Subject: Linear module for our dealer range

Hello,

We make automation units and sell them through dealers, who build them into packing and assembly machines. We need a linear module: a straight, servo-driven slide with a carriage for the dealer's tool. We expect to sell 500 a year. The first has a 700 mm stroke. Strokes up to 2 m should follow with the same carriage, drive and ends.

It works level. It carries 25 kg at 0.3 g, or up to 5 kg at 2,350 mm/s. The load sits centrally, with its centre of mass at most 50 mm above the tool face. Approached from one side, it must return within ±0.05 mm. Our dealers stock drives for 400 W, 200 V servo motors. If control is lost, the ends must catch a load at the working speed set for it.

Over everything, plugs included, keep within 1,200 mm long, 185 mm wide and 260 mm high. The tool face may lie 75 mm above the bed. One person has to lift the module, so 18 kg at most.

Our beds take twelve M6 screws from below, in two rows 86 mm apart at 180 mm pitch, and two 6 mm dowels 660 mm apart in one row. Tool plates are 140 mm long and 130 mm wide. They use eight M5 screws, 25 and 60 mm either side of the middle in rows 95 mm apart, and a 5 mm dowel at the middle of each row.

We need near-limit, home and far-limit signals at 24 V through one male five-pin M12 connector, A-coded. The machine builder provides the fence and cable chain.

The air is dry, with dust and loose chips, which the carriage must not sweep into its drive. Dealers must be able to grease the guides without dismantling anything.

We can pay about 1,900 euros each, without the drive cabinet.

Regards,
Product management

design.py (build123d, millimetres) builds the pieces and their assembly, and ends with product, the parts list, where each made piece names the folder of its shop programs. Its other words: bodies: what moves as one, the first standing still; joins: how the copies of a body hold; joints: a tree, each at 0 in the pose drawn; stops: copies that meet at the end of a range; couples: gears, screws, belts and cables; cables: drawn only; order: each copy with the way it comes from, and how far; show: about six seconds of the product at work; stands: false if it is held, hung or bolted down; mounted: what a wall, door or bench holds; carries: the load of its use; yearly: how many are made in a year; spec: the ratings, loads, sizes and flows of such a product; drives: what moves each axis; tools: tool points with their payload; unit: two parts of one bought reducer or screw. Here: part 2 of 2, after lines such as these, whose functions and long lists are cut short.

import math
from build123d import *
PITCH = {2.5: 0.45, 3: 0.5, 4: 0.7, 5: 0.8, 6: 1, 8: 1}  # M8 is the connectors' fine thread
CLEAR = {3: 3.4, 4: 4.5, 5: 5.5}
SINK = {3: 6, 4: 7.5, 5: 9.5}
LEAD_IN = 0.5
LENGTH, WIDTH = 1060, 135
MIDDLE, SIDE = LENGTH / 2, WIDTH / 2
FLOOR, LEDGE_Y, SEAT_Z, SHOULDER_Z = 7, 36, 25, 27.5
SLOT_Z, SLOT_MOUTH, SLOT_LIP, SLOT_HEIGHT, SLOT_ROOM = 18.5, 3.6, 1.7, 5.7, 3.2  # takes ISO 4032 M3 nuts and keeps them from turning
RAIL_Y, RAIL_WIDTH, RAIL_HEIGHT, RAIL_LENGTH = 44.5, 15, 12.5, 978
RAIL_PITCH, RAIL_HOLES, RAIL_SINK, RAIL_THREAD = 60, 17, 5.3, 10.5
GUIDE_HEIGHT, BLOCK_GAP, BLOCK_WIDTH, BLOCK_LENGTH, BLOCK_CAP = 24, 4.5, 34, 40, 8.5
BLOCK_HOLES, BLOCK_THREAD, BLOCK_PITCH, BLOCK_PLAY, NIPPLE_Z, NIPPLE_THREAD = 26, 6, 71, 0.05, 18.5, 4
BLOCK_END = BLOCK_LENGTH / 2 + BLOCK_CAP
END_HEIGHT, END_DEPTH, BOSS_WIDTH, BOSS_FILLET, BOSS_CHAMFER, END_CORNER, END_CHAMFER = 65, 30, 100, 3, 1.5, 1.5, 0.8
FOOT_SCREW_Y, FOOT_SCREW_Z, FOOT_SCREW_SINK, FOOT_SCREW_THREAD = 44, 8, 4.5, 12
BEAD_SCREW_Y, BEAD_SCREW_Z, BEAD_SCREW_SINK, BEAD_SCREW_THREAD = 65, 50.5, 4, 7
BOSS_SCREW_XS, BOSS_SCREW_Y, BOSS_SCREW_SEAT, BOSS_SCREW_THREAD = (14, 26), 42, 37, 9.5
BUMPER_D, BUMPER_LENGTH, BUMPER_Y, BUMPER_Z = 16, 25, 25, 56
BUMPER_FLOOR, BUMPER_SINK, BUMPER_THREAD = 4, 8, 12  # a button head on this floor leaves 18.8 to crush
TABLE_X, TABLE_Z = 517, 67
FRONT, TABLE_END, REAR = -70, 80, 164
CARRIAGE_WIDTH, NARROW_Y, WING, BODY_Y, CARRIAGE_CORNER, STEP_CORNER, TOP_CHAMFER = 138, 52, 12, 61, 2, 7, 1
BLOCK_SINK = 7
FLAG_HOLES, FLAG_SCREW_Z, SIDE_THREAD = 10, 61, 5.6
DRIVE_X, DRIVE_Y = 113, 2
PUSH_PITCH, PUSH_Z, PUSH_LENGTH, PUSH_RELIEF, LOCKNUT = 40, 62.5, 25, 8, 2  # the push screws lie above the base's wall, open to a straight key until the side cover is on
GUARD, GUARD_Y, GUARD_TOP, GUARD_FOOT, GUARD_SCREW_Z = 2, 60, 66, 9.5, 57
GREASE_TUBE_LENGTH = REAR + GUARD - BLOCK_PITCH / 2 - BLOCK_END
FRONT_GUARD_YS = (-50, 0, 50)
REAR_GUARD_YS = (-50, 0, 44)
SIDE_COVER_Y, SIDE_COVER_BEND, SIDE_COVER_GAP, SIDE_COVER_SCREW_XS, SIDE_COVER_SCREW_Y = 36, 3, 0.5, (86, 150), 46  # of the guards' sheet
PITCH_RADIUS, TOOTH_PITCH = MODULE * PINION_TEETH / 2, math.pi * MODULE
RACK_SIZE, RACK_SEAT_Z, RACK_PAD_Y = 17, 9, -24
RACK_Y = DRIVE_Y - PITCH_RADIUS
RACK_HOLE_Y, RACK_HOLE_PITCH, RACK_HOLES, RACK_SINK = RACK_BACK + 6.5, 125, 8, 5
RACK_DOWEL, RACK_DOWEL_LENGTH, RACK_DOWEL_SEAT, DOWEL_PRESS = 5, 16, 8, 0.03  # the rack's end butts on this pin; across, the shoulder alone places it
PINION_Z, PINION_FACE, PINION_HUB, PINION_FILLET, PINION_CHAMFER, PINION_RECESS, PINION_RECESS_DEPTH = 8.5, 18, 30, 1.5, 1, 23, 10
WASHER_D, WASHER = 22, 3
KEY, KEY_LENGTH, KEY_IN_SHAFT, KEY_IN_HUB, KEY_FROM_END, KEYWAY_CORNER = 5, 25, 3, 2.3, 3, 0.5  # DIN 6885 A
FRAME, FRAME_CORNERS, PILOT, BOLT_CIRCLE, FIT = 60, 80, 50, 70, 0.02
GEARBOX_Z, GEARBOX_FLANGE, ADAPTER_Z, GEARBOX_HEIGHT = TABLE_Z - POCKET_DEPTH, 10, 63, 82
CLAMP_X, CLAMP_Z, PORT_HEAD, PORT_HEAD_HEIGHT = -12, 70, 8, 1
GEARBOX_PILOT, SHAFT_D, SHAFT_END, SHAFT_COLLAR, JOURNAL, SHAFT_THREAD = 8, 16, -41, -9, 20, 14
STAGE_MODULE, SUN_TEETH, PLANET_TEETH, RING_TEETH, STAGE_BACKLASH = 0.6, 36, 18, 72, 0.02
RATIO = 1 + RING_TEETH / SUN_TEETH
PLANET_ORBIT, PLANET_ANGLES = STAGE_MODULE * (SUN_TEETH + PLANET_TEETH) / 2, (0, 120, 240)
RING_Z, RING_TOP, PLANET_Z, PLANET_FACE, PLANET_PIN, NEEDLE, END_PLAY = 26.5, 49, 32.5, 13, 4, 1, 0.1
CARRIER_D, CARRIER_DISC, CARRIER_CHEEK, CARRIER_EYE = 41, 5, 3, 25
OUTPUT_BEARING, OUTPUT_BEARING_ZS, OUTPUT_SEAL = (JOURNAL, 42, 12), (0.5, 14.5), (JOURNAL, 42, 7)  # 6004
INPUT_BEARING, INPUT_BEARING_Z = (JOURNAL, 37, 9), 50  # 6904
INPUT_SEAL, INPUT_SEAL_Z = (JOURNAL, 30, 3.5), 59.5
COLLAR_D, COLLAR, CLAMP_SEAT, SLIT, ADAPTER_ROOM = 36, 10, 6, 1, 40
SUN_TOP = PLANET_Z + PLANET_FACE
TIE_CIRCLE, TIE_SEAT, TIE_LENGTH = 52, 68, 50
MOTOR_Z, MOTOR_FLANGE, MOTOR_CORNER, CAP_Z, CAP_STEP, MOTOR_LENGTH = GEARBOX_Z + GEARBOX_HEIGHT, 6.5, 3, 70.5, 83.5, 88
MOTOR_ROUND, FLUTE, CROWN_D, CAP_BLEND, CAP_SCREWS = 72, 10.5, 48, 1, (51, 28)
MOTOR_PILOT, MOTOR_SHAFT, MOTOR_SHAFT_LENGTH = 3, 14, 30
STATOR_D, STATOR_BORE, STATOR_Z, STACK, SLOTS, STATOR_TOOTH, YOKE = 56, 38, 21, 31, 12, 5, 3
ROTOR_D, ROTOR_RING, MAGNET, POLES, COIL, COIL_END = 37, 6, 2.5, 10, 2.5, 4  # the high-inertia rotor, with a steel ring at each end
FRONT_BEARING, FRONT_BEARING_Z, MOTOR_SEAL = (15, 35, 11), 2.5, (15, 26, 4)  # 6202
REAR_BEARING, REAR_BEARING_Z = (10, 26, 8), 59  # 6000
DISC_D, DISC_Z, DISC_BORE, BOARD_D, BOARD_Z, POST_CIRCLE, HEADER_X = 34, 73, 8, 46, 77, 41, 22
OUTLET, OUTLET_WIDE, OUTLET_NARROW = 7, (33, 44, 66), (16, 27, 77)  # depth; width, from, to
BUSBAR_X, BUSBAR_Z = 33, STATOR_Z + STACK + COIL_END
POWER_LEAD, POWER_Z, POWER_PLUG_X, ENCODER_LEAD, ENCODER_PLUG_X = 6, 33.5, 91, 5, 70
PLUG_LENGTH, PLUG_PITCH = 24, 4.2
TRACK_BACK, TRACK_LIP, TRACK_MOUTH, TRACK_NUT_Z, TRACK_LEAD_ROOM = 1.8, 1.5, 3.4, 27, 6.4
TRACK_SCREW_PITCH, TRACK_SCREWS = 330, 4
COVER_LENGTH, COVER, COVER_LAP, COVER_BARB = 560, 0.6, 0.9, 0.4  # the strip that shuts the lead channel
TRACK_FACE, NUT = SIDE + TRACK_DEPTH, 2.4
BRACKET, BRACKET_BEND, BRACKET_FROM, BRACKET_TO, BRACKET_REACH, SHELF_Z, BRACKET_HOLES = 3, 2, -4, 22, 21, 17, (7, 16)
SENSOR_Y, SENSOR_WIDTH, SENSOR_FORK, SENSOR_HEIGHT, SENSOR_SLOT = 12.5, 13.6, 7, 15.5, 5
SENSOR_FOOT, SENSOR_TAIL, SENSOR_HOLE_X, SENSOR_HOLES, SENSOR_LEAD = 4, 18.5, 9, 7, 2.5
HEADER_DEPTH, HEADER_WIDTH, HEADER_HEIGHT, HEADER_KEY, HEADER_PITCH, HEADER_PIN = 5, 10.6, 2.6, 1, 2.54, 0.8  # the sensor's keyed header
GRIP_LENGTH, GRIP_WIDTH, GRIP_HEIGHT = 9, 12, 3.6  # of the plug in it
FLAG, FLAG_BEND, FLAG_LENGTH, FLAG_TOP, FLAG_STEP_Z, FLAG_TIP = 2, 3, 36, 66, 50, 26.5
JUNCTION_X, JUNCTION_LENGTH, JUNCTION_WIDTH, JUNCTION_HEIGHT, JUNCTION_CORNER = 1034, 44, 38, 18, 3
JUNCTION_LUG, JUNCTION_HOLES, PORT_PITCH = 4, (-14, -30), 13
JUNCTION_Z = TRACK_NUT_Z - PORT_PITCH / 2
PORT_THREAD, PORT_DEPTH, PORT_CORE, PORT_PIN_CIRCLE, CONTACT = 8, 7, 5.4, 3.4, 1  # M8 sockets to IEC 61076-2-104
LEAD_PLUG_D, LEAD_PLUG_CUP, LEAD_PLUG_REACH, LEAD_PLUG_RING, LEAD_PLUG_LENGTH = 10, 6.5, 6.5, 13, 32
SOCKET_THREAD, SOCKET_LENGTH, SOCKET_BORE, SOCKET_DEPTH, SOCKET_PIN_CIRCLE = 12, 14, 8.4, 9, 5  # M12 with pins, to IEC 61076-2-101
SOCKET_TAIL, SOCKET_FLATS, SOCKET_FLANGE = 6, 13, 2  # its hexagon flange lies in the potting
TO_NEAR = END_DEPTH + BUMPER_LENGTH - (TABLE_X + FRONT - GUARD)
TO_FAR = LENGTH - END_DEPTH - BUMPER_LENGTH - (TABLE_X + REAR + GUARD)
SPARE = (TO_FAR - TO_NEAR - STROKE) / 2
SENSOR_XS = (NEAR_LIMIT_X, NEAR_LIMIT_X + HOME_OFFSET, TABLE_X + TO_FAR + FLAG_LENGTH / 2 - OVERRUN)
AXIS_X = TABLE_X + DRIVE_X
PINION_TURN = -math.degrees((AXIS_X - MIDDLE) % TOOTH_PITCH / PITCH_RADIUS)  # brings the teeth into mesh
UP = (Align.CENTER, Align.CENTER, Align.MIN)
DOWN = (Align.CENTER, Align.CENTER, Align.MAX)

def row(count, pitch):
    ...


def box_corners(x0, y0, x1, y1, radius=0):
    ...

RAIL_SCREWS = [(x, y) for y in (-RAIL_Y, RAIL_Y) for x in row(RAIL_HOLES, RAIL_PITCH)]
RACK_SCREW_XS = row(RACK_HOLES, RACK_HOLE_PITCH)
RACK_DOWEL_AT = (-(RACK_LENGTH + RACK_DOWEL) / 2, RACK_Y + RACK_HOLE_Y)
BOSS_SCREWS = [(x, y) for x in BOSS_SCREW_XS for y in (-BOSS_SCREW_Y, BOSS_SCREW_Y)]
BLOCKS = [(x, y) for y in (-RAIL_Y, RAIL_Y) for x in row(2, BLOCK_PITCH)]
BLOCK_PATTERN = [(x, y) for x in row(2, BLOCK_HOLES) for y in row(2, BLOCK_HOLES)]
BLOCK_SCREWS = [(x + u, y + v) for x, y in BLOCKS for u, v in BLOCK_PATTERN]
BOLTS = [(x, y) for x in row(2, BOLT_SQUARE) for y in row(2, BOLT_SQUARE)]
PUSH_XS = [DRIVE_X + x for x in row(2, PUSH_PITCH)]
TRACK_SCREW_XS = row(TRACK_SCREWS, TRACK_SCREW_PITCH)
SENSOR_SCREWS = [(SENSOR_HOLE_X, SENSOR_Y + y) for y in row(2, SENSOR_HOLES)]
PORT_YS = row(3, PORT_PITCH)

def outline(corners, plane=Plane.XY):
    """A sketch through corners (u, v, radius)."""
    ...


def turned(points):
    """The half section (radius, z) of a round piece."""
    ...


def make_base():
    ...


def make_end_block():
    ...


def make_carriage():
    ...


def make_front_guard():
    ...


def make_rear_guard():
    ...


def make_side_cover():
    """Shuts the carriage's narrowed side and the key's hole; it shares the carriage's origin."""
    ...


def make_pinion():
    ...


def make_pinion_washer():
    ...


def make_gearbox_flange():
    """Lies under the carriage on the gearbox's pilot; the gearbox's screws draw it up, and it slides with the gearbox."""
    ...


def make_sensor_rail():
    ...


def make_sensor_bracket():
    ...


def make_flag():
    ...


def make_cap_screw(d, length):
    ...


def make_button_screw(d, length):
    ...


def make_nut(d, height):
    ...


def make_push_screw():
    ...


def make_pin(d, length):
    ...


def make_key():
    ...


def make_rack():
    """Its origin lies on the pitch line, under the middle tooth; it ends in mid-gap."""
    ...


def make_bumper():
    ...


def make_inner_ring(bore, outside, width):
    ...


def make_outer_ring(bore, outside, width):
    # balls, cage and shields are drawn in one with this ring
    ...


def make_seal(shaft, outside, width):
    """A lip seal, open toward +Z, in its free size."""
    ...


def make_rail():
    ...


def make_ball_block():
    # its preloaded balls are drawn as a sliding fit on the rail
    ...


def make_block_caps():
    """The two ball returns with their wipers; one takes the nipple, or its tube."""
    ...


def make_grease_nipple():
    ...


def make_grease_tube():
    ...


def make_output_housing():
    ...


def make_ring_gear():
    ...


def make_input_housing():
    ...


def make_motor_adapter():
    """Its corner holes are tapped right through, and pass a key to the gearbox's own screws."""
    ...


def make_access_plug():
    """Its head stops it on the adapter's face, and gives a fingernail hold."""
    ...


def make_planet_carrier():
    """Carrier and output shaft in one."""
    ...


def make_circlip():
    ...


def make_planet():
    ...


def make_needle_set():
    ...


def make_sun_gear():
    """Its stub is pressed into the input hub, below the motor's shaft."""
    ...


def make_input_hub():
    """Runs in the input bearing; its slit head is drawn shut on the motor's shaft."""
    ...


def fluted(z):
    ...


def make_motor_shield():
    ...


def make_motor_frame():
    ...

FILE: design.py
def make_encoder_cap():
    crown, half = CROWN_D / 2, FRAME / 2
    with BuildPart() as cap:
        with BuildSketch(Plane.XY.offset(CAP_STEP)):  # the raised crown runs out to the cap's near end
            Polygon((-half, -half), (-half / 2, -half), (0, -crown + 1), (0, crown - 1), (-half / 2, half), (-half, half), align=None)
            Circle(crown)
        extrude(amount=MOTOR_LENGTH - CAP_STEP)
        with Locations((0, 0, CAP_Z)):
            Box(FRAME, FRAME, CAP_STEP - CAP_Z, align=UP)
        extrude(fluted(CAP_Z), MOTOR_LENGTH, mode=Mode.INTERSECT)
        chamfer(cap.faces().sort_by(Axis.Z)[-1].edges(), CAP_BLEND)
        with Locations((0, 0, CAP_Z)):
            Cylinder(crown, CAP_STEP - CAP_Z - 2, align=UP, mode=Mode.SUBTRACT)
        with Locations((0, 0, MOTOR_LENGTH)), GridLocations(*CAP_SCREWS, 2, 2):
            CounterBoreHole(1.4, 2.7, MOTOR_LENGTH - CAP_STEP, MOTOR_LENGTH)
        with Locations(Location((half, 0, CAP_Z), (0, 90, 0))):
            Hole(ENCODER_LEAD / 2 + 0.2, 8)
    return cap.part


def make_motor_stator():
    with BuildPart() as stator:
        with BuildSketch(Plane.XY.offset(STATOR_Z)):
            Circle(STATOR_BORE / 2 + 1.2)
            with PolarLocations(STATOR_BORE / 2, SLOTS, 180 / SLOTS):  # slot openings
                Rectangle(4, 1.2, mode=Mode.SUBTRACT)
            with PolarLocations((STATOR_BORE + STATOR_D) / 4, SLOTS):
                Rectangle((STATOR_D - STATOR_BORE) / 2 - 1, STATOR_TOOTH)
            Circle(STATOR_BORE / 2, mode=Mode.SUBTRACT)
        extrude(amount=STACK)
        revolve(turned([(r, z) for r, z, _ in box_corners(STATOR_D / 2 - YOKE, STATOR_Z, STATOR_D / 2, STATOR_Z + STACK)]), Axis.Z)
    return stator.part


def make_motor_winding():
    """A coil on each tooth, their connecting ring, and the busbars down to the power lead."""
    inner, outer = STATOR_BORE / 2 + 1.4, STATOR_D / 2 - YOKE - 0.7
    with BuildPart() as coil:
        with BuildSketch(Plane.YZ.offset(inner)):
            with Locations((0, STATOR_Z + STACK / 2)):
                RectangleRounded(STATOR_TOOTH + 2 * COIL, STACK + 2 * COIL_END, 3)
                Rectangle(STATOR_TOOTH, STACK, mode=Mode.SUBTRACT)
        extrude(amount=outer - inner)
    with BuildPart() as winding:
        with PolarLocations(0, SLOTS):
            add(coil.part)
        revolve(turned([(r, z) for r, z, _ in box_corners(inner + 1, BUSBAR_Z - 1, outer - 0.5, BUSBAR_Z + 1.5)]), Axis.Z)
        extrude(outline([(x, z, 0) for x, z in [(inner + 1.5, BUSBAR_Z + 1), (inner + 1.5, BUSBAR_Z - 0.5), (BUSBAR_X - 1.5, BUSBAR_Z - 0.5), (BUSBAR_X - 1.5, POWER_Z - 3),
                                                (BUSBAR_X, POWER_Z - 3), (BUSBAR_X, BUSBAR_Z + 1)]], Plane.XZ), 3, both=True)
    return winding.part


def make_motor_rotor():
    steps = [(MOTOR_SHAFT, -MOTOR_PILOT), (FRONT_BEARING[0], FRONT_BEARING_Z + FRONT_BEARING[2]), (FRONT_BEARING[0] + 4, STATOR_Z - ROTOR_RING),
             (ROTOR_D, STATOR_Z), (ROTOR_D - 2 * MAGNET, STATOR_Z + STACK), (ROTOR_D, STATOR_Z + STACK + ROTOR_RING),
             (REAR_BEARING[0] + 4, REAR_BEARING_Z), (REAR_BEARING[0], REAR_BEARING_Z + REAR_BEARING[2] + 1), (DISC_BORE, DISC_Z + 1)]  # diameter, up to
    with BuildPart() as rotor:
        z = -MOTOR_SHAFT_LENGTH
        for d, top in steps:
            with Locations((0, 0, z)):
                Cylinder(d / 2, top - z, align=UP)
            z = top
        chamfer(rotor.faces().sort_by(Axis.Z)[0].edges(), LEAD_IN)
    return rotor.part


def make_rotor_magnets():
    with BuildPart() as magnets:
        with BuildSketch(Plane.XY.offset(STATOR_Z)):
            Circle(ROTOR_D / 2)
            Circle(ROTOR_D / 2 - MAGNET, mode=Mode.SUBTRACT)
            with PolarLocations(ROTOR_D / 2, POLES):
                Rectangle(MAGNET, 1, mode=Mode.SUBTRACT)
        extrude(amount=STACK)
    return magnets.part


def make_encoder_disc():
    hub = REAR_BEARING_Z + REAR_BEARING[2] + 1
    with BuildPart() as disc:
        revolve(turned([(DISC_BORE / 2, hub), (DISC_BORE, hub), (DISC_BORE, DISC_Z), (DISC_D / 2, DISC_Z), (DISC_D / 2, DISC_Z + 1), (DISC_BORE / 2, DISC_Z + 1)]), Axis.Z)
    return disc.part


def make_encoder_board():
    """With its reader over the disc's track, its processor and line driver, and the header for the lead."""
    with BuildPart() as board:
        with Locations((0, 0, BOARD_Z)):
            Cylinder(BOARD_D / 2, 1.6, align=UP)
            with Locations((3 - DISC_D / 2, 0)):
                Box(5, 7, 2, align=DOWN)
            with Locations((HEADER_X - 2, 0)):
                Box(4, 10, BOARD_Z - CAP_Z + ENCODER_LEAD / 2, align=DOWN)
            with Locations((0, 0, 1.6)):
                Box(10, 10, 1.4, align=UP)
                with PolarLocations(14, 3):
                    Box(4, 5, 1.5, align=UP)
    return board.part


def make_lead_outlet():
    with BuildPart() as outlet:
        for width, low, high in (OUTLET_WIDE, OUTLET_NARROW):
            extrude(outline(box_corners(-width / 2, low, width / 2, high, 2), Plane.YZ.offset(FRAME / 2)), OUTLET)
        extrude(outline(box_corners(-5, POWER_Z - 4.5, 5, BUSBAR_Z + 3, 1), Plane.YZ.offset(FRAME / 2)), OUTLET - 2, mode=Mode.SUBTRACT)
        for d, z in ((POWER_LEAD, POWER_Z), (ENCODER_LEAD, CAP_Z)):
            with Locations(Location((FRAME / 2 + OUTLET, 0, z), (0, 90, 0))):
                Hole(d / 2 + 0.1, OUTLET)
    return outlet.part


def make_plug(ways):
    """A latching plug with ways x ways keyed pins; the lead enters at x = 0."""
    size, body = ways * PLUG_PITCH + 1.4, PLUG_LENGTH * 0.6
    with BuildPart() as plug:
        extrude(outline(box_corners(-size / 2, -size / 2, size / 2, size / 2, 0.8), Plane.YZ), body)
        with BuildSketch(Plane.YZ.offset(body)):
            with GridLocations(PLUG_PITCH, PLUG_PITCH, ways, ways):
                RectangleRounded(PLUG_PITCH - 0.4, PLUG_PITCH - 0.4, 0.8)
                Circle(0.9, mode=Mode.SUBTRACT)
        extrude(amount=PLUG_LENGTH - body)
        latch = [(4, 2), (10, 1.5), (10, -1), (13, -1), (13, 1.5), (19, 1.5), (19, 0.3), (21, 1.5), (21, 3), (4, 3.2)]
        extrude(outline([(x, size / 2 + z, 0) for x, z in latch], Plane.XZ), 2, both=True)
    return plug.part


# Sensors


def header_section(x):
    """Across the sensor's header: three pins, and a key in one corner."""
    with BuildSketch(Plane.YZ.offset(x)) as section:
        with Locations((0, SENSOR_FOOT / 2)):
            Rectangle(HEADER_WIDTH, HEADER_HEIGHT)
            with Locations((HEADER_WIDTH / 2, HEADER_HEIGHT / 2)):
                Rectangle(2 * HEADER_KEY, 2 * HEADER_KEY, mode=Mode.SUBTRACT)
            with GridLocations(HEADER_PITCH, 0, 3, 1):
                Circle(HEADER_PIN / 2, mode=Mode.SUBTRACT)
    return section.sketch


def make_sensor():
    with BuildPart() as sensor:
        extrude(outline(box_corners(-SENSOR_FORK / 2, -SENSOR_WIDTH / 2, SENSOR_TAIL, SENSOR_WIDTH / 2, 0.5)), SENSOR_FOOT)
        extrude(outline(box_corners(-SENSOR_FORK / 2, -SENSOR_WIDTH / 2, SENSOR_FORK / 2, SENSOR_WIDTH / 2, 0.5)), SENSOR_HEIGHT)
        with Locations((0, 0, SENSOR_HEIGHT)):
            Box(SENSOR_FORK, SENSOR_SLOT, 9, align=DOWN, mode=Mode.SUBTRACT)
        with Locations((SENSOR_HOLE_X, 0)), GridLocations(0, SENSOR_HOLES, 1, 2):
            Hole(CLEAR[3] / 2)
        extrude(header_section(SENSOR_TAIL), -HEADER_DEPTH, mode=Mode.SUBTRACT)
    return sensor.part


def make_sensor_plug():
    """Its contacts grip the sensor's pins; it shares the sensor's origin."""
    with BuildPart() as plug:
        extrude(outline(box_corners(-GRIP_WIDTH / 2, (SENSOR_FOOT - GRIP_HEIGHT) / 2, GRIP_WIDTH / 2, (SENSOR_FOOT + GRIP_HEIGHT) / 2, 0.5), Plane.YZ.offset(SENSOR_TAIL)), GRIP_LENGTH)
        extrude(header_section(SENSOR_TAIL), LEAD_IN - HEADER_DEPTH)
    return plug.part


def make_slot_cover():
    """Its origin lies in the mouth of the lead channel, on the sensor rail's face."""
    stem = TRACK_MOUTH / 2
    half = [(COVER, stem + COVER_LAP), (0, stem + COVER_LAP), (0, stem), (-TRACK_LIP, stem), (-TRACK_LIP, stem + COVER_BARB), (-TRACK_LIP - LEAD_IN, stem - COVER_BARB)]
    with BuildPart() as cover:
        extrude(outline([(y, z, 0) for y, z in half + [(y, -z) for y, z in half[::-1]]], Plane.YZ), COVER_LENGTH / 2, both=True)
    return cover.part


def make_junction_block():
    """A potted distributor that lies on the sensor rail (z = 0): three M8 sockets at one end, the M12 connector at the other."""
    # the sockets' sleeves and contacts are drawn in one with it
    with BuildPart() as block:
        extrude(outline(box_corners(-JUNCTION_WIDTH / 2, 0, JUNCTION_WIDTH / 2, JUNCTION_HEIGHT, JUNCTION_CORNER), Plane.YZ), -JUNCTION_LENGTH)
        with BuildSketch(Plane.YZ.offset(-JUNCTION_LENGTH)):
            with Locations(*[(y, JUNCTION_HEIGHT / 2) for y in PORT_YS]):
                Circle(PORT_THREAD / 2)
                Circle(PORT_CORE / 2, mode=Mode.SUBTRACT)
                with PolarLocations(PORT_PIN_CIRCLE / 2, 3, 0, 270):  # three places of four: the plug goes in one way only
                    Circle(CONTACT / 2)
        extrude(amount=PORT_DEPTH, mode=Mode.SUBTRACT)
        with Locations(Location((0, 0, JUNCTION_HEIGHT / 2), (0, 90, 0))):
            Hole(SOCKET_THREAD / 2, SOCKET_TAIL)
        with BuildSketch(Plane.YZ.offset(-SOCKET_TAIL)):
            with Locations((0, JUNCTION_HEIGHT / 2)):
                RegularPolygon(SOCKET_FLATS / 2, 6, major_radius=False, rotation=30)
        extrude(amount=SOCKET_FLANGE, mode=Mode.SUBTRACT)
        with Locations(*[(x, JUNCTION_Z - TRACK_NUT_Z, JUNCTION_HEIGHT) for x in JUNCTION_HOLES]):
            CounterBoreHole(CLEAR[3] / 2, SINK[3] / 2, JUNCTION_HEIGHT - JUNCTION_LUG)
    return block.part


def make_lead_plug():
    """A moulded M8 plug with three pins; they point to -Z, and the socket's mouth lies at z = 0."""
    cup, grip, ring, end = LEAD_PLUG_CUP / 2, LEAD_PLUG_D / 2 - 0.5, LEAD_PLUG_RING - LEAD_PLUG_REACH, LEAD_PLUG_LENGTH - LEAD_PLUG_REACH
    bore = PORT_CORE / 2 + 0.1
    with BuildPart() as plug:
        revolve(turned([(0, LEAD_IN), (bore, LEAD_IN), (bore, -LEAD_PLUG_REACH), (cup, -LEAD_PLUG_REACH), (cup, ring), (grip, ring),
                        (grip, (ring + end) / 2), (SENSOR_LEAD, end), (0, end)]), Axis.Z)
        with Locations((0, 0, LEAD_IN)), PolarLocations(PORT_PIN_CIRCLE / 2, 3, 90, -270):
            Cylinder(CONTACT / 2, LEAD_PLUG_REACH - 1, align=DOWN)
    return plug.part


def make_lead_plug_ring():
    with BuildPart() as ring:
        Cylinder(PORT_THREAD / 2, LEAD_PLUG_REACH, align=DOWN)
        chamfer(ring.faces().sort_by(Axis.Z)[0].edges(), 0.3)
        Cylinder(LEAD_PLUG_D / 2, LEAD_PLUG_RING - LEAD_PLUG_REACH, align=UP)
        Hole(LEAD_PLUG_CUP / 2)
    return ring.part


def make_socket_shell():
    """The nut of the cabinet's cordset screws onto its outside, M12 x 1."""
    with BuildPart() as shell:
        with BuildSketch(Plane.XY.offset(-SOCKET_TAIL)):
            RegularPolygon(SOCKET_FLATS / 2, 6, major_radius=False)
        extrude(amount=SOCKET_FLANGE)
        with Locations((0, 0, -SOCKET_TAIL)):
            Cylinder(SOCKET_THREAD / 2, SOCKET_TAIL + SOCKET_LENGTH, align=UP)
        chamfer(shell.faces().sort_by(Axis.Z)[-1].edges(), LEAD_IN)
        Hole(SOCKET_BORE / 2)
        with Locations((SOCKET_BORE / 2, 0, SOCKET_LENGTH)):  # A coding
            Box(1.2, 1.2, SOCKET_DEPTH, align=DOWN)
    return shell.part


def make_socket_insert():
    # its five gilt pins are drawn in one with it
    with BuildPart() as insert:
        with Locations((0, 0, SOCKET_LENGTH - SOCKET_DEPTH)):
            Cylinder(SOCKET_BORE / 2, SOCKET_TAIL + SOCKET_LENGTH - SOCKET_DEPTH, align=DOWN)
        with BuildSketch(Plane.XY.offset(SOCKET_LENGTH - SOCKET_DEPTH)):
            Circle(CONTACT / 2)
            with PolarLocations(SOCKET_PIN_CIRCLE / 2, 4, 45):
                Circle(CONTACT / 2)
        extrude(amount=SOCKET_DEPTH - 2)
    return insert.part


# Where things stand
ALONG_X, AGAINST_X, ALONG_Y, AGAINST_Y, FLIPPED = Rot(0, 90, 0), Rot(0, -90, 0), Rot(-90, 0, 0), Rot(90, 0, 0), Rot(180, 0, 0)
ENDS = [Pos(0, 0, 0), Pos(LENGTH, 0, 0) * Rot(0, 0, 180)]
AT_BASE, AT_TABLE = Pos(MIDDLE, 0, 0), Pos(TABLE_X, 0, 0)
AT_RACK = AT_BASE * Pos(0, RACK_Y, RACK_SEAT_Z)
AT_BLOCKS = [AT_TABLE * Pos(x, y, SEAT_Z) * Rot(0, 0, 180 * (x < 0)) for x, y in BLOCKS]
AT_GREASE = [at * Pos(BLOCK_END, 0, NIPPLE_Z) * ALONG_X for at in AT_BLOCKS]
AT_GEARBOX, AT_MOTOR = Pos(AXIS_X, DRIVE_Y, GEARBOX_Z), Pos(AXIS_X, DRIVE_Y, MOTOR_Z)
AT_CARRIER, AT_SUN = AT_GEARBOX * Rot(0, 0, PINION_TURN), AT_GEARBOX * Rot(0, 0, RATIO * PINION_TURN)
AT_PINION = AT_CARRIER * Pos(0, 0, PINION_Z - GEARBOX_Z)
AT_PLANETS = [AT_CARRIER * Rot(0, 0, angle) * Pos(PLANET_ORBIT, 0, PLANET_Z) for angle in PLANET_ANGLES]
PLANET_RATIO = -RING_TEETH / PLANET_TEETH
AT_SENSORS = [Pos(x, TRACK_FACE, 0) for x in SENSOR_XS]
AT_JUNCTION = Pos(JUNCTION_X, TRACK_FACE, JUNCTION_Z) * ALONG_Y
AT_SOCKET = AT_JUNCTION * Pos(0, 0, JUNCTION_HEIGHT / 2) * ALONG_X
AT_PORTS = [AT_JUNCTION * Pos(-JUNCTION_LENGTH, y, JUNCTION_HEIGHT / 2) * AGAINST_X for y in PORT_YS]
TRACK_NUT_XS = [x + u for x in SENSOR_XS for u in BRACKET_HOLES] + sorted(JUNCTION_X + x for x in JUNCTION_HOLES)

if __name__ == "__main__":
    m3x6, m3x8, m4x6, m4x16, m5x20 = make_button_screw(3, 6), make_button_screw(3, 8), make_button_screw(4, 6), make_cap_screw(4, 16), make_cap_screw(5, 20)
    m3_nut = make_nut(3, NUT)
    end_block, bumper, rail, sensor, bracket = make_end_block(), make_bumper(), make_rail(), make_sensor(), make_sensor_bracket()
    ball_block, block_caps, nipple, planet, needles = make_ball_block(), make_block_caps(), make_grease_nipple(), make_planet(), make_needle_set()
    assembly = Compound(children=[
        AT_BASE * make_base(),  # Base-1
        *[AT_BASE * Pos(0, y, SEAT_Z) * rail for y in (-RAIL_Y, RAIL_Y)],  # Rail
        *[AT_BASE * Pos(x, y, SEAT_Z + RAIL_HEIGHT - RAIL_SINK) * m4x16 for x, y in RAIL_SCREWS],  # Rail screw
        AT_RACK * make_rack(),  # Rack-1
        *[AT_RACK * Pos(x, RACK_HOLE_Y, RACK_SIZE - RACK_SINK) * m5x20 for x in RACK_SCREW_XS],  # Rack screw
        AT_BASE * Pos(*RACK_DOWEL_AT, RACK_SEAT_Z - RACK_DOWEL_SEAT) * make_pin(RACK_DOWEL, RACK_DOWEL_LENGTH),  # Rack dowel-1
        *[end * end_block for end in ENDS],  # End block
        *[end * Pos(x, y, BOSS_SCREW_SEAT) * m5x20 for end in ENDS for x, y in BOSS_SCREWS],  # End block screw
        *[end * Pos(FOOT_SCREW_SINK, y, FOOT_SCREW_Z) * AGAINST_X * m4x16 for end in ENDS for y in (-FOOT_SCREW_Y, FOOT_SCREW_Y)],  # Lower end screw
        *[end * Pos(BEAD_SCREW_SINK, y, BEAD_SCREW_Z) * AGAINST_X * make_cap_screw(3, 12) for end in ENDS for y in (-BEAD_SCREW_Y, BEAD_SCREW_Y)],  # Upper end screw
        *[end * Pos(END_DEPTH, y, BUMPER_Z) * ALONG_X * bumper for end in ENDS for y in (-BUMPER_Y, BUMPER_Y)],  # Bumper
        *[end * Pos(END_DEPTH + BUMPER_FLOOR, y, BUMPER_Z) * ALONG_X * make_button_screw(4, 12) for end in ENDS for y in (-BUMPER_Y, BUMPER_Y)],  # Bumper screw
        *[at * ball_block for at in AT_BLOCKS],  # Ball block
        *[at * block_caps for at in AT_BLOCKS],  # Block caps
        *[at * make_grease_tube() for at in AT_GREASE[1::2]],  # Grease tube
        *[at * nipple for at in AT_GREASE[::2]],  # Grease nipple
        *[at * Pos(0, 0, GREASE_TUBE_LENGTH) * nipple for at in AT_GREASE[1::2]],  # Grease nipple
        AT_TABLE * Pos(0, 0, TABLE_Z) * make_carriage(),  # Carriage-1
        *[AT_TABLE * Pos(x, y, TABLE_Z - BLOCK_SINK) * m4x16 for x, y in BLOCK_SCREWS],  # Block screw
        AT_TABLE * Plane.YZ.offset(FRONT - GUARD).location * make_front_guard(),  # Front guard-1
        AT_TABLE * Plane.YZ.offset(REAR).location * make_rear_guard(),  # Rear guard-1
        *[AT_TABLE * Pos(FRONT - GUARD, y, GUARD_SCREW_Z) * AGAINST_X * m4x6 for y in FRONT_GUARD_YS],  # Guard screw
        *[AT_TABLE * Pos(REAR + GUARD, y, GUARD_SCREW_Z) * ALONG_X * m4x6 for y in REAR_GUARD_YS],  # Guard screw
        AT_TABLE * Pos(0, 0, TABLE_Z) * make_side_cover(),  # Side cover-1
        *[AT_TABLE * Pos(x, SIDE_COVER_SCREW_Y, TABLE_Z + GUARD) * m3x6 for x in SIDE_COVER_SCREW_XS],  # Side cover screw
        Pos(AXIS_X, DRIVE_Y, TABLE_Z - WING) * make_gearbox_flange(),  # Gearbox flange-1
        *[AT_GEARBOX * Pos(x, y, GEARBOX_FLANGE) * make_button_screw(5, 25) for x, y in BOLTS],  # Gearbox screw
        *[AT_TABLE * Pos(x, DRIVE_Y + FRAME / 2 + PUSH_LENGTH, PUSH_Z) * ALONG_Y * make_push_screw() for x in PUSH_XS],  # Push screw
        *[AT_TABLE * Pos(x, NARROW_Y, PUSH_Z) * ALONG_Y * make_nut(4, LOCKNUT) for x in PUSH_XS],  # Locknut
        AT_PINION * make_pinion(),  # Pinion-1
        AT_CARRIER * Pos(SHAFT_D / 2 - KEY_IN_SHAFT, 0, SHAFT_END + KEY_FROM_END + KEY_LENGTH / 2) * ALONG_X * make_key(),  # Key-1
        AT_PINION * Pos(0, 0, PINION_RECESS_DEPTH - WASHER) * make_pinion_washer(),  # Pinion washer-1
        AT_PINION * Pos(0, 0, PINION_RECESS_DEPTH - WASHER) * FLIPPED * make_cap_screw(5, 16),  # Pinion screw-1
        AT_GEARBOX * make_output_housing(),  # Output housing-1
        AT_GEARBOX * Pos(0, 0, RING_Z) * make_ring_gear(),  # Ring gear-1
        AT_GEARBOX * make_input_housing(),  # Input housing-1
        AT_GEARBOX * make_motor_adapter(),  # Motor adapter-1
        *[AT_GEARBOX * at * Pos(0, 0, TIE_SEAT) * make_cap_screw(3, TIE_LENGTH) for at in PolarLocations(TIE_CIRCLE / 2, 4)],  # Tie screw
        AT_GEARBOX * Pos(CLAMP_X, -FRAME / 2, CLAMP_Z) * AGAINST_Y * make_access_plug(),  # Access plug-1
        AT_GEARBOX * Pos(0, 0, -GEARBOX_PILOT) * make_seal(*OUTPUT_SEAL),  # Output seal-1
        AT_GEARBOX * Pos(0, 0, INPUT_SEAL_Z + INPUT_SEAL[2]) * FLIPPED * make_seal(*INPUT_SEAL),  # Input seal-1
        *[AT_GEARBOX * Pos(0, 0, z) * make_outer_ring(*OUTPUT_BEARING) for z in OUTPUT_BEARING_ZS],  # Output bearing outer ring
        *[AT_GEARBOX * Pos(0, 0, z) * make_inner_ring(*OUTPUT_BEARING) for z in OUTPUT_BEARING_ZS],  # Output bearing inner ring
        AT_GEARBOX * Pos(0, 0, INPUT_BEARING_Z) * make_outer_ring(*INPUT_BEARING),  # Input bearing outer ring-1
        AT_GEARBOX * Pos(0, 0, INPUT_BEARING_Z) * make_inner_ring(*INPUT_BEARING),  # Input bearing inner ring-1
        AT_CARRIER * make_planet_carrier(),  # Planet carrier-1
        AT_CARRIER * Pos(0, 0, OUTPUT_BEARING_ZS[0]) * make_circlip(),  # Circlip-1
        *[at * Pos(0, 0, -CARRIER_DISC) * make_pin(PLANET_PIN, CARRIER_DISC + PLANET_FACE + CARRIER_CHEEK) for at in AT_PLANETS],  # Planet pin
        *[at * Pos(0, 0, END_PLAY) * needles for at in AT_PLANETS],  # Needle set
        *[at * Pos(0, 0, END_PLAY) * Rot(0, 0, 180 / PLANET_TEETH + PLANET_RATIO * PINION_TURN) * planet for at in AT_PLANETS],  # Planet
        AT_SUN * Pos(0, 0, SUN_TOP) * make_sun_gear(),  # Sun gear-1
        AT_GEARBOX * make_input_hub(),  # Input hub-1
        AT_GEARBOX * Pos(CLAMP_X, -CLAMP_SEAT, CLAMP_Z) * AGAINST_Y * make_cap_screw(4, 16),  # Clamp screw-1
        AT_MOTOR * make_motor_shield(),  # Motor shield-1
        AT_MOTOR * make_motor_frame(),  # Motor frame-1
        AT_MOTOR * make_motor_stator(),  # Motor stator-1
        AT_MOTOR * make_motor_winding(),  # Motor winding-1
        AT_MOTOR * make_motor_rotor(),  # Motor rotor-1
        AT_MOTOR * make_rotor_magnets(),  # Rotor magnets-1
        AT_MOTOR * Pos(0, 0, -MOTOR_PILOT) * make_seal(*MOTOR_SEAL),  # Motor seal-1
        AT_MOTOR * Pos(0, 0, FRONT_BEARING_Z) * make_outer_ring(*FRONT_BEARING),  # Front bearing outer ring-1
        AT_MOTOR * Pos(0, 0, FRONT_BEARING_Z) * make_inner_ring(*FRONT_BEARING),  # Front bearing inner ring-1
        AT_MOTOR * Pos(0, 0, REAR_BEARING_Z) * make_outer_ring(*REAR_BEARING),  # Rear bearing outer ring-1
        AT_MOTOR * Pos(0, 0, REAR_BEARING_Z) * make_inner_ring(*REAR_BEARING),  # Rear bearing inner ring-1
        AT_MOTOR * make_encoder_disc(),  # Encoder disc-1
        AT_MOTOR * make_encoder_board(),  # Encoder board-1
        AT_MOTOR * make_encoder_cap(),  # Encoder cap-1
        *[AT_MOTOR * at * Pos(0, 0, CAP_STEP) * make_cap_screw(2.5, 20) for at in GridLocations(*CAP_SCREWS, 2, 2)],  # Encoder cap screw
        AT_MOTOR * make_lead_outlet(),  # Lead outlet-1
        AT_MOTOR * Pos(POWER_PLUG_X, 0, POWER_Z) * make_plug(2),  # Power plug-1
        AT_MOTOR * Pos(ENCODER_PLUG_X, 0, CAP_Z) * make_plug(3),  # Encoder plug-1
        *[AT_MOTOR * Pos(x, y, MOTOR_FLANGE) * make_button_screw(5, 16) for x, y in BOLTS],  # Motor screw
        AT_BASE * Pos(0, SIDE, 0) * make_sensor_rail(),  # Sensor rail-1
        *[AT_BASE * Pos(x, SIDE + TRACK_BACK, SLOT_Z) * ALONG_Y * m3x6 for x in TRACK_SCREW_XS],  # Sensor rail screw
        *[AT_BASE * Pos(x, SIDE - SLOT_LIP, SLOT_Z) * AGAINST_Y * m3_nut for x in TRACK_SCREW_XS],  # Base nut
        *[Pos(x, TRACK_FACE - TRACK_LIP, TRACK_NUT_Z) * AGAINST_Y * m3_nut for x in TRACK_NUT_XS],  # Sensor rail nut
        *[at * bracket for at in AT_SENSORS],  # Sensor bracket
        *[at * Pos(x, BRACKET, TRACK_NUT_Z) * ALONG_Y * m3x8 for at in AT_SENSORS for x in BRACKET_HOLES],  # Bracket screw
        *[at * Pos(0, SENSOR_Y, SHELF_Z) * sensor for at in AT_SENSORS],  # Sensor
        *[at * Pos(x, y, SHELF_Z + SENSOR_FOOT) * m3x8 for at in AT_SENSORS for x, y in SENSOR_SCREWS],  # Sensor screw
        *[at * Pos(0, SENSOR_Y, SHELF_Z) * make_sensor_plug() for at in AT_SENSORS],  # Sensor plug
        AT_BASE * Pos(0, TRACK_FACE, SLOT_Z) * make_slot_cover(),  # Slot cover-1
        AT_TABLE * Pos(0, CARRIAGE_WIDTH / 2, 0) * make_flag(),  # Flag-1
        *[AT_TABLE * Pos(x, CARRIAGE_WIDTH / 2 + FLAG, FLAG_SCREW_Z) * ALONG_Y * m3x6 for x in row(2, FLAG_HOLES)],  # Flag screw
        AT_JUNCTION * make_junction_block(),  # Junction block-1
        *[AT_JUNCTION * Pos(x, JUNCTION_Z - TRACK_NUT_Z, JUNCTION_LUG) * m3x8 for x in JUNCTION_HOLES],  # Junction screw
        AT_SOCKET * make_socket_shell(),  # Socket shell-1
        AT_SOCKET * make_socket_insert(),  # Socket insert-1
        *[at * make_lead_plug() for at in AT_PORTS],  # Lead plug
        *[at * make_lead_plug_ring() for at in AT_PORTS],  # Lead plug ring
    ])


def copies(name, last, first=1):
    return [f"{name}-{k}" for k in range(first, last + 1)]


def thread(d, start, end, male=False):
    return {"male": male, "d": d, "pitch": PITCH[d], "from": list(start), "to": list(end)}


def unit(name, parts):
    """The parts of one bought unit: piece -> (material, finish, grams, threads...)."""
    return {piece: {"bought": name, "material": material, "finish": finish, "grams": grams, **({"threads": threads} if threads else {})}
            for piece, (material, finish, grams, *threads) in parts.items()}


def put(names, way, travel):
    return {"put": names, "from": list(way), "travel": travel}


def sensor_lead(x, port, way):
    """From the plug on the sensor at x, by the points of its way (x, y, z, direction), to its plug in the junction block."""
    start = (x + SENSOR_TAIL + GRIP_LENGTH, TRACK_FACE + SENSOR_Y, SHELF_Z + SENSOR_FOOT / 2, FAR_END)
    end = (*(port * Pos(0, 0, LEAD_PLUG_LENGTH - LEAD_PLUG_REACH)).position, FAR_END)
    return {"d": SENSOR_LEAD, "finish": "black rubber", "through": [["frame", list(p[:3]), list(p[3])] for p in (start, *way, end)]}


def channel(x, lane, leaves):
    """A lead's way from the sensor at x: into the rail's lower channel, along its lane in front of the screw heads, and out again."""
    enters = x + SENSOR_TAIL + GRIP_LENGTH + 20
    return [(enters, TRACK_FACE, SLOT_Z, (1, -0.5, 0)), *[(along, SIDE + 5.1, SLOT_Z + lane, FAR_END) for along in (enters + 16, leaves - 14)],
            (leaves, TRACK_FACE, SLOT_Z, (1, 0.5, 0))]


def motor_lead(d, z, start, end):
    return {"d": d, "finish": "black rubber", "through": [["carriage", [AXIS_X + x, DRIVE_Y, MOTOR_Z + z], [1, 0, 0]] for x in (start, end)]}


ANODISED, CAST, STEEL, DARK = "anodised aluminium", "aluminium", "bright steel", "dark grey plastic"
ABOVE, BELOW, NEAR_END, FAR_END, BEHIND = (0, 0, 1), (0, 0, -1), (-1, 0, 0), (1, 0, 0), (0, 1, 0)
MOTOR_TORQUE, MOTOR_RPM, OVERLOAD, EFFICIENCY = 1.27, 3000, 3, 0.9
THRUST = MOTOR_TORQUE * RATIO * EFFICIENCY / PITCH_RADIUS * 1000
CRASH = 6500  # newtons on an end block, with its two bumpers crushed
PAYLOAD = 25

GEARBOX_CASE = ["Output housing-1", "Ring gear-1", "Input housing-1", "Motor adapter-1", *copies("Tie screw", 4), "Output seal-1", "Input seal-1",
                *copies("Output bearing outer ring", 2), "Input bearing outer ring-1"]
GEARBOX_OUTPUT = ["Planet carrier-1", "Circlip-1", *copies("Output bearing inner ring", 2), *copies("Planet pin", 3), *copies("Needle set", 3)]
GEARBOX_INPUT = ["Sun gear-1", "Input hub-1", "Clamp screw-1", "Input bearing inner ring-1"]
MOTOR_CASE = ["Motor shield-1", "Motor frame-1", "Motor stator-1", "Motor winding-1", "Motor seal-1", "Front bearing outer ring-1", "Rear bearing outer ring-1",
              "Encoder board-1", "Encoder cap-1", *copies("Encoder cap screw", 4), "Lead outlet-1", "Power plug-1", "Encoder plug-1"]
MOTOR_ROTOR = ["Motor rotor-1", "Rotor magnets-1", "Front bearing inner ring-1", "Rear bearing inner ring-1", "Encoder disc-1"]
GUIDE_BLOCKS = [[f"Ball block-{k}", f"Block caps-{k}"] for k in (1, 2, 3, 4)]

product = {
    "name": "Rack-and-pinion linear module, 700 stroke, 400 W servo",
    "yearly": 500,
    "pieces": {
        "Base": {"folder": "base", "material": "aluminium 6063-T6", "finish": ANODISED},
        "End block": {"folder": "end_block", "material": "aluminium 6061-T6", "finish": ANODISED},
        "Carriage": {"folder": "carriage", "material": "aluminium 6061-T6", "finish": ANODISED},
        "Front guard": {"folder": "front_guard", "material": "aluminium 5052-H32", "finish": ANODISED},
        "Rear guard": {"folder": "rear_guard", "material": "aluminium 5052-H32", "finish": ANODISED},
        "Side cover": {"folder": "side_cover", "material": "aluminium 5052-H32", "finish": ANODISED},
        "Pinion": {"folder": "pinion", "material": "case-hardening steel 16MnCr5", "finish": "blackened steel"},
        "Pinion washer": {"folder": "pinion_washer", "material": "free-cutting steel 11SMnPb30", "finish": "blackened steel"},
        "Gearbox flange": {"folder": "gearbox_flange", "material": "aluminium 6061-T6", "finish": ANODISED},
        "Sensor rail": {"folder": "sensor_rail", "material": "aluminium 6063-T6", "finish": "dark grey anodised aluminium"},
        "Sensor bracket": {"folder": "sensor_bracket", "material": "steel DC01", "finish": "zinc steel"},
        "Flag": {"folder": "flag", "material": "structural steel S355", "finish": "zinc steel"},
        **{name: {"bought": size, "finish": "zinc steel"} for size, names in {
            "ISO4762 M3x12": ["Upper end screw"],
            "ISO4762 M4x16": ["Rail screw", "Block screw", "Lower end screw"],
            "ISO4762 M5x16": ["Pinion screw"],
            "ISO4762 M5x20": ["Rack screw", "End block screw"],
            "ISO7380 M3x6": ["Sensor rail screw", "Flag screw", "Side cover screw"],
            "ISO7380 M3x8": ["Bracket screw", "Sensor screw", "Junction screw"],
            "ISO7380 M4x6": ["Guard screw"],
            "ISO7380 M5x25": ["Gearbox screw"],
            "ISO4026 M4x25": ["Push screw"],
            "ISO4035 M4": ["Locknut"],
            "ISO4032 M3": ["Base nut", "Sensor rail nut"]}.items() for name in names},
        "Bumper screw": {"bought": "ISO7380 M4x12", "finish": "blackened steel"},
        "Motor screw": {"bought": "ISO7380 M5x16", "finish": "blackened steel"},
        **unit("gear rack, module 1.5, straight, 17 x 17, quality 6, teeth hardened and ground, holes for M5 every 125, cut 975.5 long", {"Rack": ("steel C45, teeth 52 HRC", "blackened steel", 1960)}),
        **unit("hardened dowel pin 5 m6 x 16, steel, ISO 8734", {"Rack dowel": ("hardened steel, 60 HRC", STEEL, 2.4)}),
        **unit("parallel key DIN6885 A 5 x 5 x 25, steel C45", {"Key": ("steel C45", "bright steel", 4.7)}),

        **unit("polyurethane buffer 16 x 25, 95 Shore A, counterbored for M4", {"Bumper": ("polyurethane", "light grey plastic", 5)}),
        **unit("profile rail 15, low, 978 long, holes for M4", {"Rail": ("bearing steel", STEEL, 1225)}),
        **unit("ball carriage for profile rail 15, low, light preload, 7.8 kN", {
            "Ball block": ("bearing steel", STEEL, 140, *[thread(4, (x, y, GUIDE_HEIGHT), (x, y, GUIDE_HEIGHT - BLOCK_THREAD)) for x, y in BLOCK_PATTERN]),
            "Block caps": ("acetal", "black plastic", 10, thread(4, (BLOCK_END, 0, NIPPLE_Z), (BLOCK_END - NIPPLE_THREAD - 2, 0, NIPPLE_Z)))}),
        **unit("grease nipple M4, straight, for ball carriages", {"Grease nipple": ("brass", "brass", 1, thread(4, (0, 0, 0), (0, 0, -NIPPLE_THREAD), male=True))}),
        **unit("grease nipple extension, M4 male to M4 female, 6 x 102", {
            "Grease tube": ("brass", "brass", 22, thread(4, (0, 0, 0), (0, 0, -NIPPLE_THREAD), male=True),
                            thread(4, (0, 0, GREASE_TUBE_LENGTH), (0, 0, GREASE_TUBE_LENGTH - NIPPLE_THREAD - 2)))}),
        **unit("planetary gearbox, 60 frame, 3 to 1, 18 N m, 3 arcmin, keyed shaft 16, input 14", {
            "Output housing": ("aluminium", CAST, 135),
            "Ring gear": ("nitrided steel", CAST, 230),
            "Input housing": ("aluminium", CAST, 70),
            "Motor adapter": ("aluminium", CAST, 105, *[thread(5, (x, y, GEARBOX_HEIGHT), (x, y, ADAPTER_Z)) for x, y in BOLTS]),
            "Tie screw": ("steel", "blackened steel", 3),
            "Output seal": ("rubber NBR", "black rubber", 12),
            "Input seal": ("rubber NBR", "black rubber", 3),
            "Output bearing outer ring": ("bearing steel", STEEL, 45),
            "Output bearing inner ring": ("bearing steel", STEEL, 24),
            "Input bearing outer ring": ("bearing steel", STEEL, 24),
            "Input bearing inner ring": ("bearing steel", STEEL, 13),
            "Planet carrier": ("alloy steel", STEEL, 250, thread(5, (0, 0, SHAFT_END), (0, 0, SHAFT_END + SHAFT_THREAD))),
            "Circlip": ("spring steel", "blackened steel", 1.3),
            "Planet pin": ("bearing steel", STEEL, 2),
            "Needle set": ("bearing steel", STEEL, 1),
            "Planet": ("case-hardened steel", "bright steel", 6),
            "Sun gear": ("case-hardened steel", "bright steel", 42),
            "Input hub": ("steel", "blackened steel", 85, thread(4, (CLAMP_X, SLIT / 2, CLAMP_Z), (CLAMP_X, COLLAR_D / 3, CLAMP_Z))),
            "Clamp screw": ("steel", "blackened steel", 2.5, thread(4, (0, 0, 0), (0, 0, -16), male=True))}),
        **unit("hollow rubber plug with head 8, for a 6 hole, NBR", {"Access plug": ("rubber NBR", "black rubber", 0.2)}),
        **unit("AC servo motor 400 W, 200 V, 2.4 A, 3000 rpm, 1.27 N m, 60 frame, high inertia 0.62 kg cm2, 23 bit absolute encoder, with leads", {
            "Motor shield": ("aluminium", CAST, 75),
            "Motor frame": ("aluminium", CAST, 190),
            "Motor stator": ("electrical steel", "dark grey steel", 220),
            "Motor winding": ("copper", "copper", 90),
            "Motor rotor": ("steel", STEEL, 365),
            "Rotor magnets": ("neodymium", "nickel", 60),
            "Motor seal": ("rubber NBR", "black rubber", 3),
            "Front bearing outer ring": ("bearing steel", STEEL, 30),
            "Front bearing inner ring": ("bearing steel", STEEL, 15),
            "Rear bearing outer ring": ("bearing steel", STEEL, 13),
            "Rear bearing inner ring": ("bearing steel", STEEL, 6),
            "Encoder disc": ("glass on aluminium", "chrome", 4),
            "Encoder board": ("FR4", "green plastic", 7),
            "Encoder cap": ("PBT-GF30", DARK, 40),
            "Encoder cap screw": ("steel", "zinc steel", 1),
            "Lead outlet": ("PBT-GF30", DARK, 9)}),
        # The motor comes with these two crimped on its leads; they are listed apart
        **unit("latching power plug, 4 ways, 4.2 pitch, 600 V, 9 A", {"Power plug": ("PA66", DARK, 12)}),
        **unit("latching signal plug, 9 ways, 4.2 pitch", {"Encoder plug": ("PA66", DARK, 12)}),
        **unit("snap-in slot cover for a 3.4 slot, TPE, cut 560 long", {"Slot cover": ("TPE", "black rubber", 6)}),
        **unit("slotted optical sensor, 5 mm slot, 24 V 15 mA, NPN, with keyed 3-pin header", {"Sensor": ("PBT", "black plastic", 3)}),
        # Each sensor's cordset comes with these two plugs on its ends; they are listed apart
        **unit("keyed sensor plug, 3 ways, 2.54 pitch, 30 V, 1 A", {"Sensor plug": ("PA66", DARK, 1)}),
        **unit("moulded M8 cable plug, 3 pins, straight, 60 V, 3 A", {
            "Lead plug": ("polyurethane with gilt pins", "black plastic", 2),
            "Lead plug ring": ("brass, nickel plated", "nickel", 3, thread(PORT_THREAD, (0, 0, 0), (0, 0, -LEAD_PLUG_REACH), male=True))}),
        **unit("sensor distributor, three M8 sockets to one M12 connector with 5 pins, A-coded, 30 V, 3 A", {
            "Junction block": ("polyurethane, potted", "black plastic", 36,
                               *[thread(PORT_THREAD, *[(x - JUNCTION_LENGTH, y, JUNCTION_HEIGHT / 2) for x in (0, PORT_DEPTH)]) for y in PORT_YS]),
            "Socket shell": ("brass, nickel plated", "nickel", 10),
            "Socket insert": ("PA66 with gilt pins", "black plastic", 1)}),
    },
    "bodies": {
        "frame": ["Base-1"],
        "carriage": ["Carriage-1", *sum(GUIDE_BLOCKS, []), *copies("Grease nipple", 4), *copies("Grease tube", 2), *copies("Block screw", 16),
                     "Front guard-1", "Rear guard-1", *copies("Guard screw", 6), "Side cover-1", *copies("Side cover screw", 2),
                     "Gearbox flange-1", *copies("Gearbox screw", 4), *copies("Push screw", 2), *copies("Locknut", 2), *GEARBOX_CASE, "Access plug-1",
                     *MOTOR_CASE, *copies("Motor screw", 4), "Flag-1", *copies("Flag screw", 2)],
        "pinion": ["Pinion-1", "Key-1", "Pinion washer-1", "Pinion screw-1", *GEARBOX_OUTPUT],
        "rotor": [*MOTOR_ROTOR, *GEARBOX_INPUT],
        **{f"planet {k}": [f"Planet-{k}"] for k in (1, 2, 3)},
    },
    "joins": [["Rack dowel-1", "Base-1", "press"], ["Input hub-1", "Motor rotor-1", "clamp"],
              ["Access plug-1", "Motor adapter-1", "press"], ["Slot cover-1", "Sensor rail-1", "snap"],
              *[[f"Sensor plug-{k}", f"Sensor-{k}", "press"] for k in (1, 2, 3)]],
    "joints": [
        {"name": "travel", "type": "slide", "on": "frame", "moves": "carriage", "at": [TABLE_X, 0, SEAT_Z + RAIL_HEIGHT], "axis": [1, 0, 0], "range": [TO_NEAR, TO_FAR]},
        {"name": "pinion", "type": "hinge", "on": "carriage", "moves": "pinion", "at": [AXIS_X, DRIVE_Y, GEARBOX_Z], "axis": [0, 0, 1]},
        {"name": "rotor", "type": "hinge", "on": "carriage", "moves": "rotor", "at": [AXIS_X, DRIVE_Y, MOTOR_Z], "axis": [0, 0, 1]},
        *[{"name": f"planet {k}", "type": "hinge", "on": "pinion", "moves": f"planet {k}", "at": list(at.position), "axis": [0, 0, 1]} for k, at in enumerate(AT_PLANETS, 1)],
    ],
    # The drive brakes for the ends of the stroke by its absolute encoder. The limit sensors guard jogging and homing, at 0.3 m/s at most:
    # the rated load stops in the 5 mm between limit and bumper. The bumpers are for a crash: at 276 N/mm each, a pair takes 37 J in 11.7 of its 18.8 mm.
    "stops": [{"joint": "travel", "at": TO_NEAR, "between": ["Front guard-1", "Bumper-1"]}, {"joint": "travel", "at": TO_FAR, "between": ["Rear guard-1", "Bumper-3"]}],
    "couples": [
        {"follows": "pinion", "drive": "travel", "ratio": -math.degrees(1 / PITCH_RADIUS), "between": ["Pinion-1", "Rack-1"]},
        {"follows": "rotor", "drive": "pinion", "ratio": RATIO, "between": ["Sun gear-1", "Planet carrier-1"], "unit": True},
        *[{"follows": f"planet {k}", "drive": "pinion", "ratio": PLANET_RATIO, "between": [f"Planet-{k}", "Ring gear-1"], "unit": True} for k in (1, 2, 3)],
    ],
    "drives": [{"joint": "travel", "by": ["Motor stator-1", "Motor rotor-1"], "rated": round(THRUST), "peak": round(OVERLOAD * THRUST),
                "speed": round(MOTOR_RPM / RATIO / 60 * 2 * math.pi * PITCH_RADIUS), "brake": False}],
    "tools": [{"on": "Carriage-1", "at": [TABLE_X, 0, TABLE_Z], "payload_kg": PAYLOAD}],
    "carries": [{"on": ["Carriage-1"], "newtons": round(PAYLOAD * 9.81)}],
    # The servo drive, its stop circuit and the 24 V supply stand in a cabinet; the cables end at the two motor plugs and the junction block's M12 connector.
    # Motor: three phases of 200 V from the drive, 2.4 A rated and 7.2 A peak, and earth, by the 4 x 0.75 mm2 power lead and its 9 A plug;
    # the drive trips on overload.
    # Encoder: 5 V, 0.15 A from the drive, and serial data to its feedback input, by the shielded lead and its nine-way plug.
    # Near limit, home and far limit: 24 V, 15 mA each, by a three-core cordset from an M8 socket of the junction block. Its M12 connector
    # has pins, and takes the cabinet's female cordset: the supply on 1 and 3, the outputs on 2, 5 and 4 to the drive's limit and home inputs.
    # A dark, broken or unplugged sensor stops the motion. The stop button brakes the axis, then takes the torque off.
    # The motor's case is earthed by its lead, and the base by its bare mounting threads to the machine's frame.
    # The axis lies level, and has no holding brake and no fan. It is an open unit: the machine round it carries the fence and the cable chain.
    "cables": [
        motor_lead(POWER_LEAD, POWER_Z, BUSBAR_X, POWER_PLUG_X),
        motor_lead(ENCODER_LEAD, CAP_Z, HEADER_X, ENCODER_PLUG_X),
        sensor_lead(SENSOR_XS[0], AT_PORTS[2], channel(SENSOR_XS[0], -1.8, SENSOR_XS[2] + 70)),
        sensor_lead(SENSOR_XS[1], AT_PORTS[0], channel(SENSOR_XS[1], 1.6, SENSOR_XS[2] + 45)),
        sensor_lead(SENSOR_XS[2], AT_PORTS[1], []),
    ],
    "order": [
        {"put": ["Base-1"]},
        put(["Rack dowel-1"], ABOVE, 60),
        put(["Rack-1"], ABOVE, 60),
        put(copies("Rack screw", RACK_HOLES), ABOVE, 60),
        put(copies("Rail", 2), ABOVE, 40),
        put(copies("Rail screw", 2 * RAIL_HOLES), ABOVE, 50),
        *[put(GUIDE_BLOCKS[k], NEAR_END, 600) for k in (1, 0, 3, 2)],
        put(copies("Grease nipple", 2), NEAR_END, 20),
        {"group": "drive", "steps": [
            {"put": ["Carriage-1"]},
            put([*GEARBOX_CASE, *GEARBOX_OUTPUT, *GEARBOX_INPUT, *copies("Planet", 3)], ABOVE, 60),
            put(["Gearbox flange-1"], BELOW, 50),
            *[{"put": [f"Gearbox screw-{k}"], "path": [[0, 0, 30], [x, y, 0]]} for k, (x, y) in enumerate(BOLTS, 1)],
            put(["Key-1"], (math.cos(math.radians(PINION_TURN)), math.sin(math.radians(PINION_TURN)), 0), 8),
            put(["Pinion-1"], BELOW, 50),
            put(["Pinion washer-1"], BELOW, 20),
            put(["Pinion screw-1"], BELOW, 30)]},
        put(["@drive"], ABOVE, 60),
        put(copies("Block screw", 16), ABOVE, 30),
        # The gearbox's screws are still slack. The push screws feed the pinion into the rack, to 0.03 backlash at the tightest spot;
        # backed off, they let the teeth push it out again. A key through the adapter's corner holes then tightens the gearbox, and the nuts are locked.
        # In service an angled key reaches the gearbox's screws under the adapter, with the motor on.
        put(copies("Push screw", 2), BEHIND, 40),
        put(copies("Locknut", 2), BEHIND, 20),
        # The second rail is tight by now, so a tube may pass under the key's hole; each is screwed in by its nipple's hexagon.
        *[step for k in (1, 2) for step in (
            {"group": f"greaser {k}", "steps": [{"put": [f"Grease tube-{k}"]}, put([f"Grease nipple-{k + 2}"], FAR_END, 20)]},
            put([f"@greaser {k}"], FAR_END, 120))],
        put([*MOTOR_CASE, *MOTOR_ROTOR], ABOVE, 40),
        put(copies("Motor screw", 4), ABOVE, 100),
        put(["Access plug-1"], (0, -1, 0), 20),
        put(["Front guard-1", "Rear guard-1"], ABOVE, 70),
        put(copies("Guard screw", 3), NEAR_END, 20),
        put(copies("Guard screw", 6, 4), FAR_END, 20),
        put(["Side cover-1"], ABOVE, 30),
        put(copies("Side cover screw", 2), ABOVE, 30),
        *[step for k, out in ((1, NEAR_END), (2, FAR_END)) for step in (
            put([f"End block-{k}"], ABOVE, 70),
            put(copies("Lower end screw", 2 * k, 2 * k - 1) + copies("Upper end screw", 2 * k, 2 * k - 1), out, 30),
            put(copies("End block screw", 4 * k, 4 * k - 3), ABOVE, 60),
            put(copies("Bumper", 2 * k, 2 * k - 1), [-v for v in out], 20),
            put(copies("Bumper screw", 2 * k, 2 * k - 1), [-v for v in out], 40))],
        put(copies("Base nut", TRACK_SCREWS), NEAR_END, LENGTH),
        put(["Sensor rail-1"], BEHIND, 20),
        put(copies("Sensor rail screw", TRACK_SCREWS), BEHIND, 20),
        put(copies("Sensor rail nut", len(TRACK_NUT_XS)), NEAR_END, LENGTH),
        put(["Junction block-1", "Socket shell-1", "Socket insert-1"], BEHIND, 20),
        put(copies("Junction screw", 2), BEHIND, 30),
        # The cordsets are plugged into the junction block, and the two long ones laid into the channel through its mouth before the brackets cover it.
        *[put([f"Lead plug-{k}", f"Lead plug ring-{k}"], NEAR_END, 20) for k in (1, 2, 3)],
        put(["Slot cover-1"], BEHIND, 20),
        put(copies("Sensor bracket", 3), BEHIND, 20),
        put(copies("Bracket screw", 6), BEHIND, 30),
        put(copies("Sensor", 3), ABOVE, 50),
        put(copies("Sensor screw", 6), ABOVE, 50),
        put(copies("Sensor plug", 3), FAR_END, 15),
        put(["Flag-1"], BEHIND, 30),
        put(copies("Flag screw", 2), BEHIND, 30),
    ],
    "show": [{"move": {"travel": TO_NEAR + SPARE}, "seconds": 1.4}, {"move": {"travel": TO_FAR - SPARE}, "seconds": 2},
             {"move": {"travel": 80}, "seconds": 0.9}, {"move": {"travel": -160}, "seconds": 0.9}, {"move": {"travel": 0}, "seconds": 0.8}],
    "stands": False,
    "mounted": ["Base-1"],
    "spec": {
        "volts": 200,
        "grams": 16000,
        "size": [LENGTH, None, MOTOR_Z + MOTOR_LENGTH],
        "loads": [{"joint": "pinion", "newton_metres": round(OVERLOAD * MOTOR_TORQUE * RATIO, 1)},
                  {"on": "End block-1", "newtons": CRASH, "way": list(NEAR_END), "at": [END_DEPTH, 0, BUMPER_Z]}],
    },
}
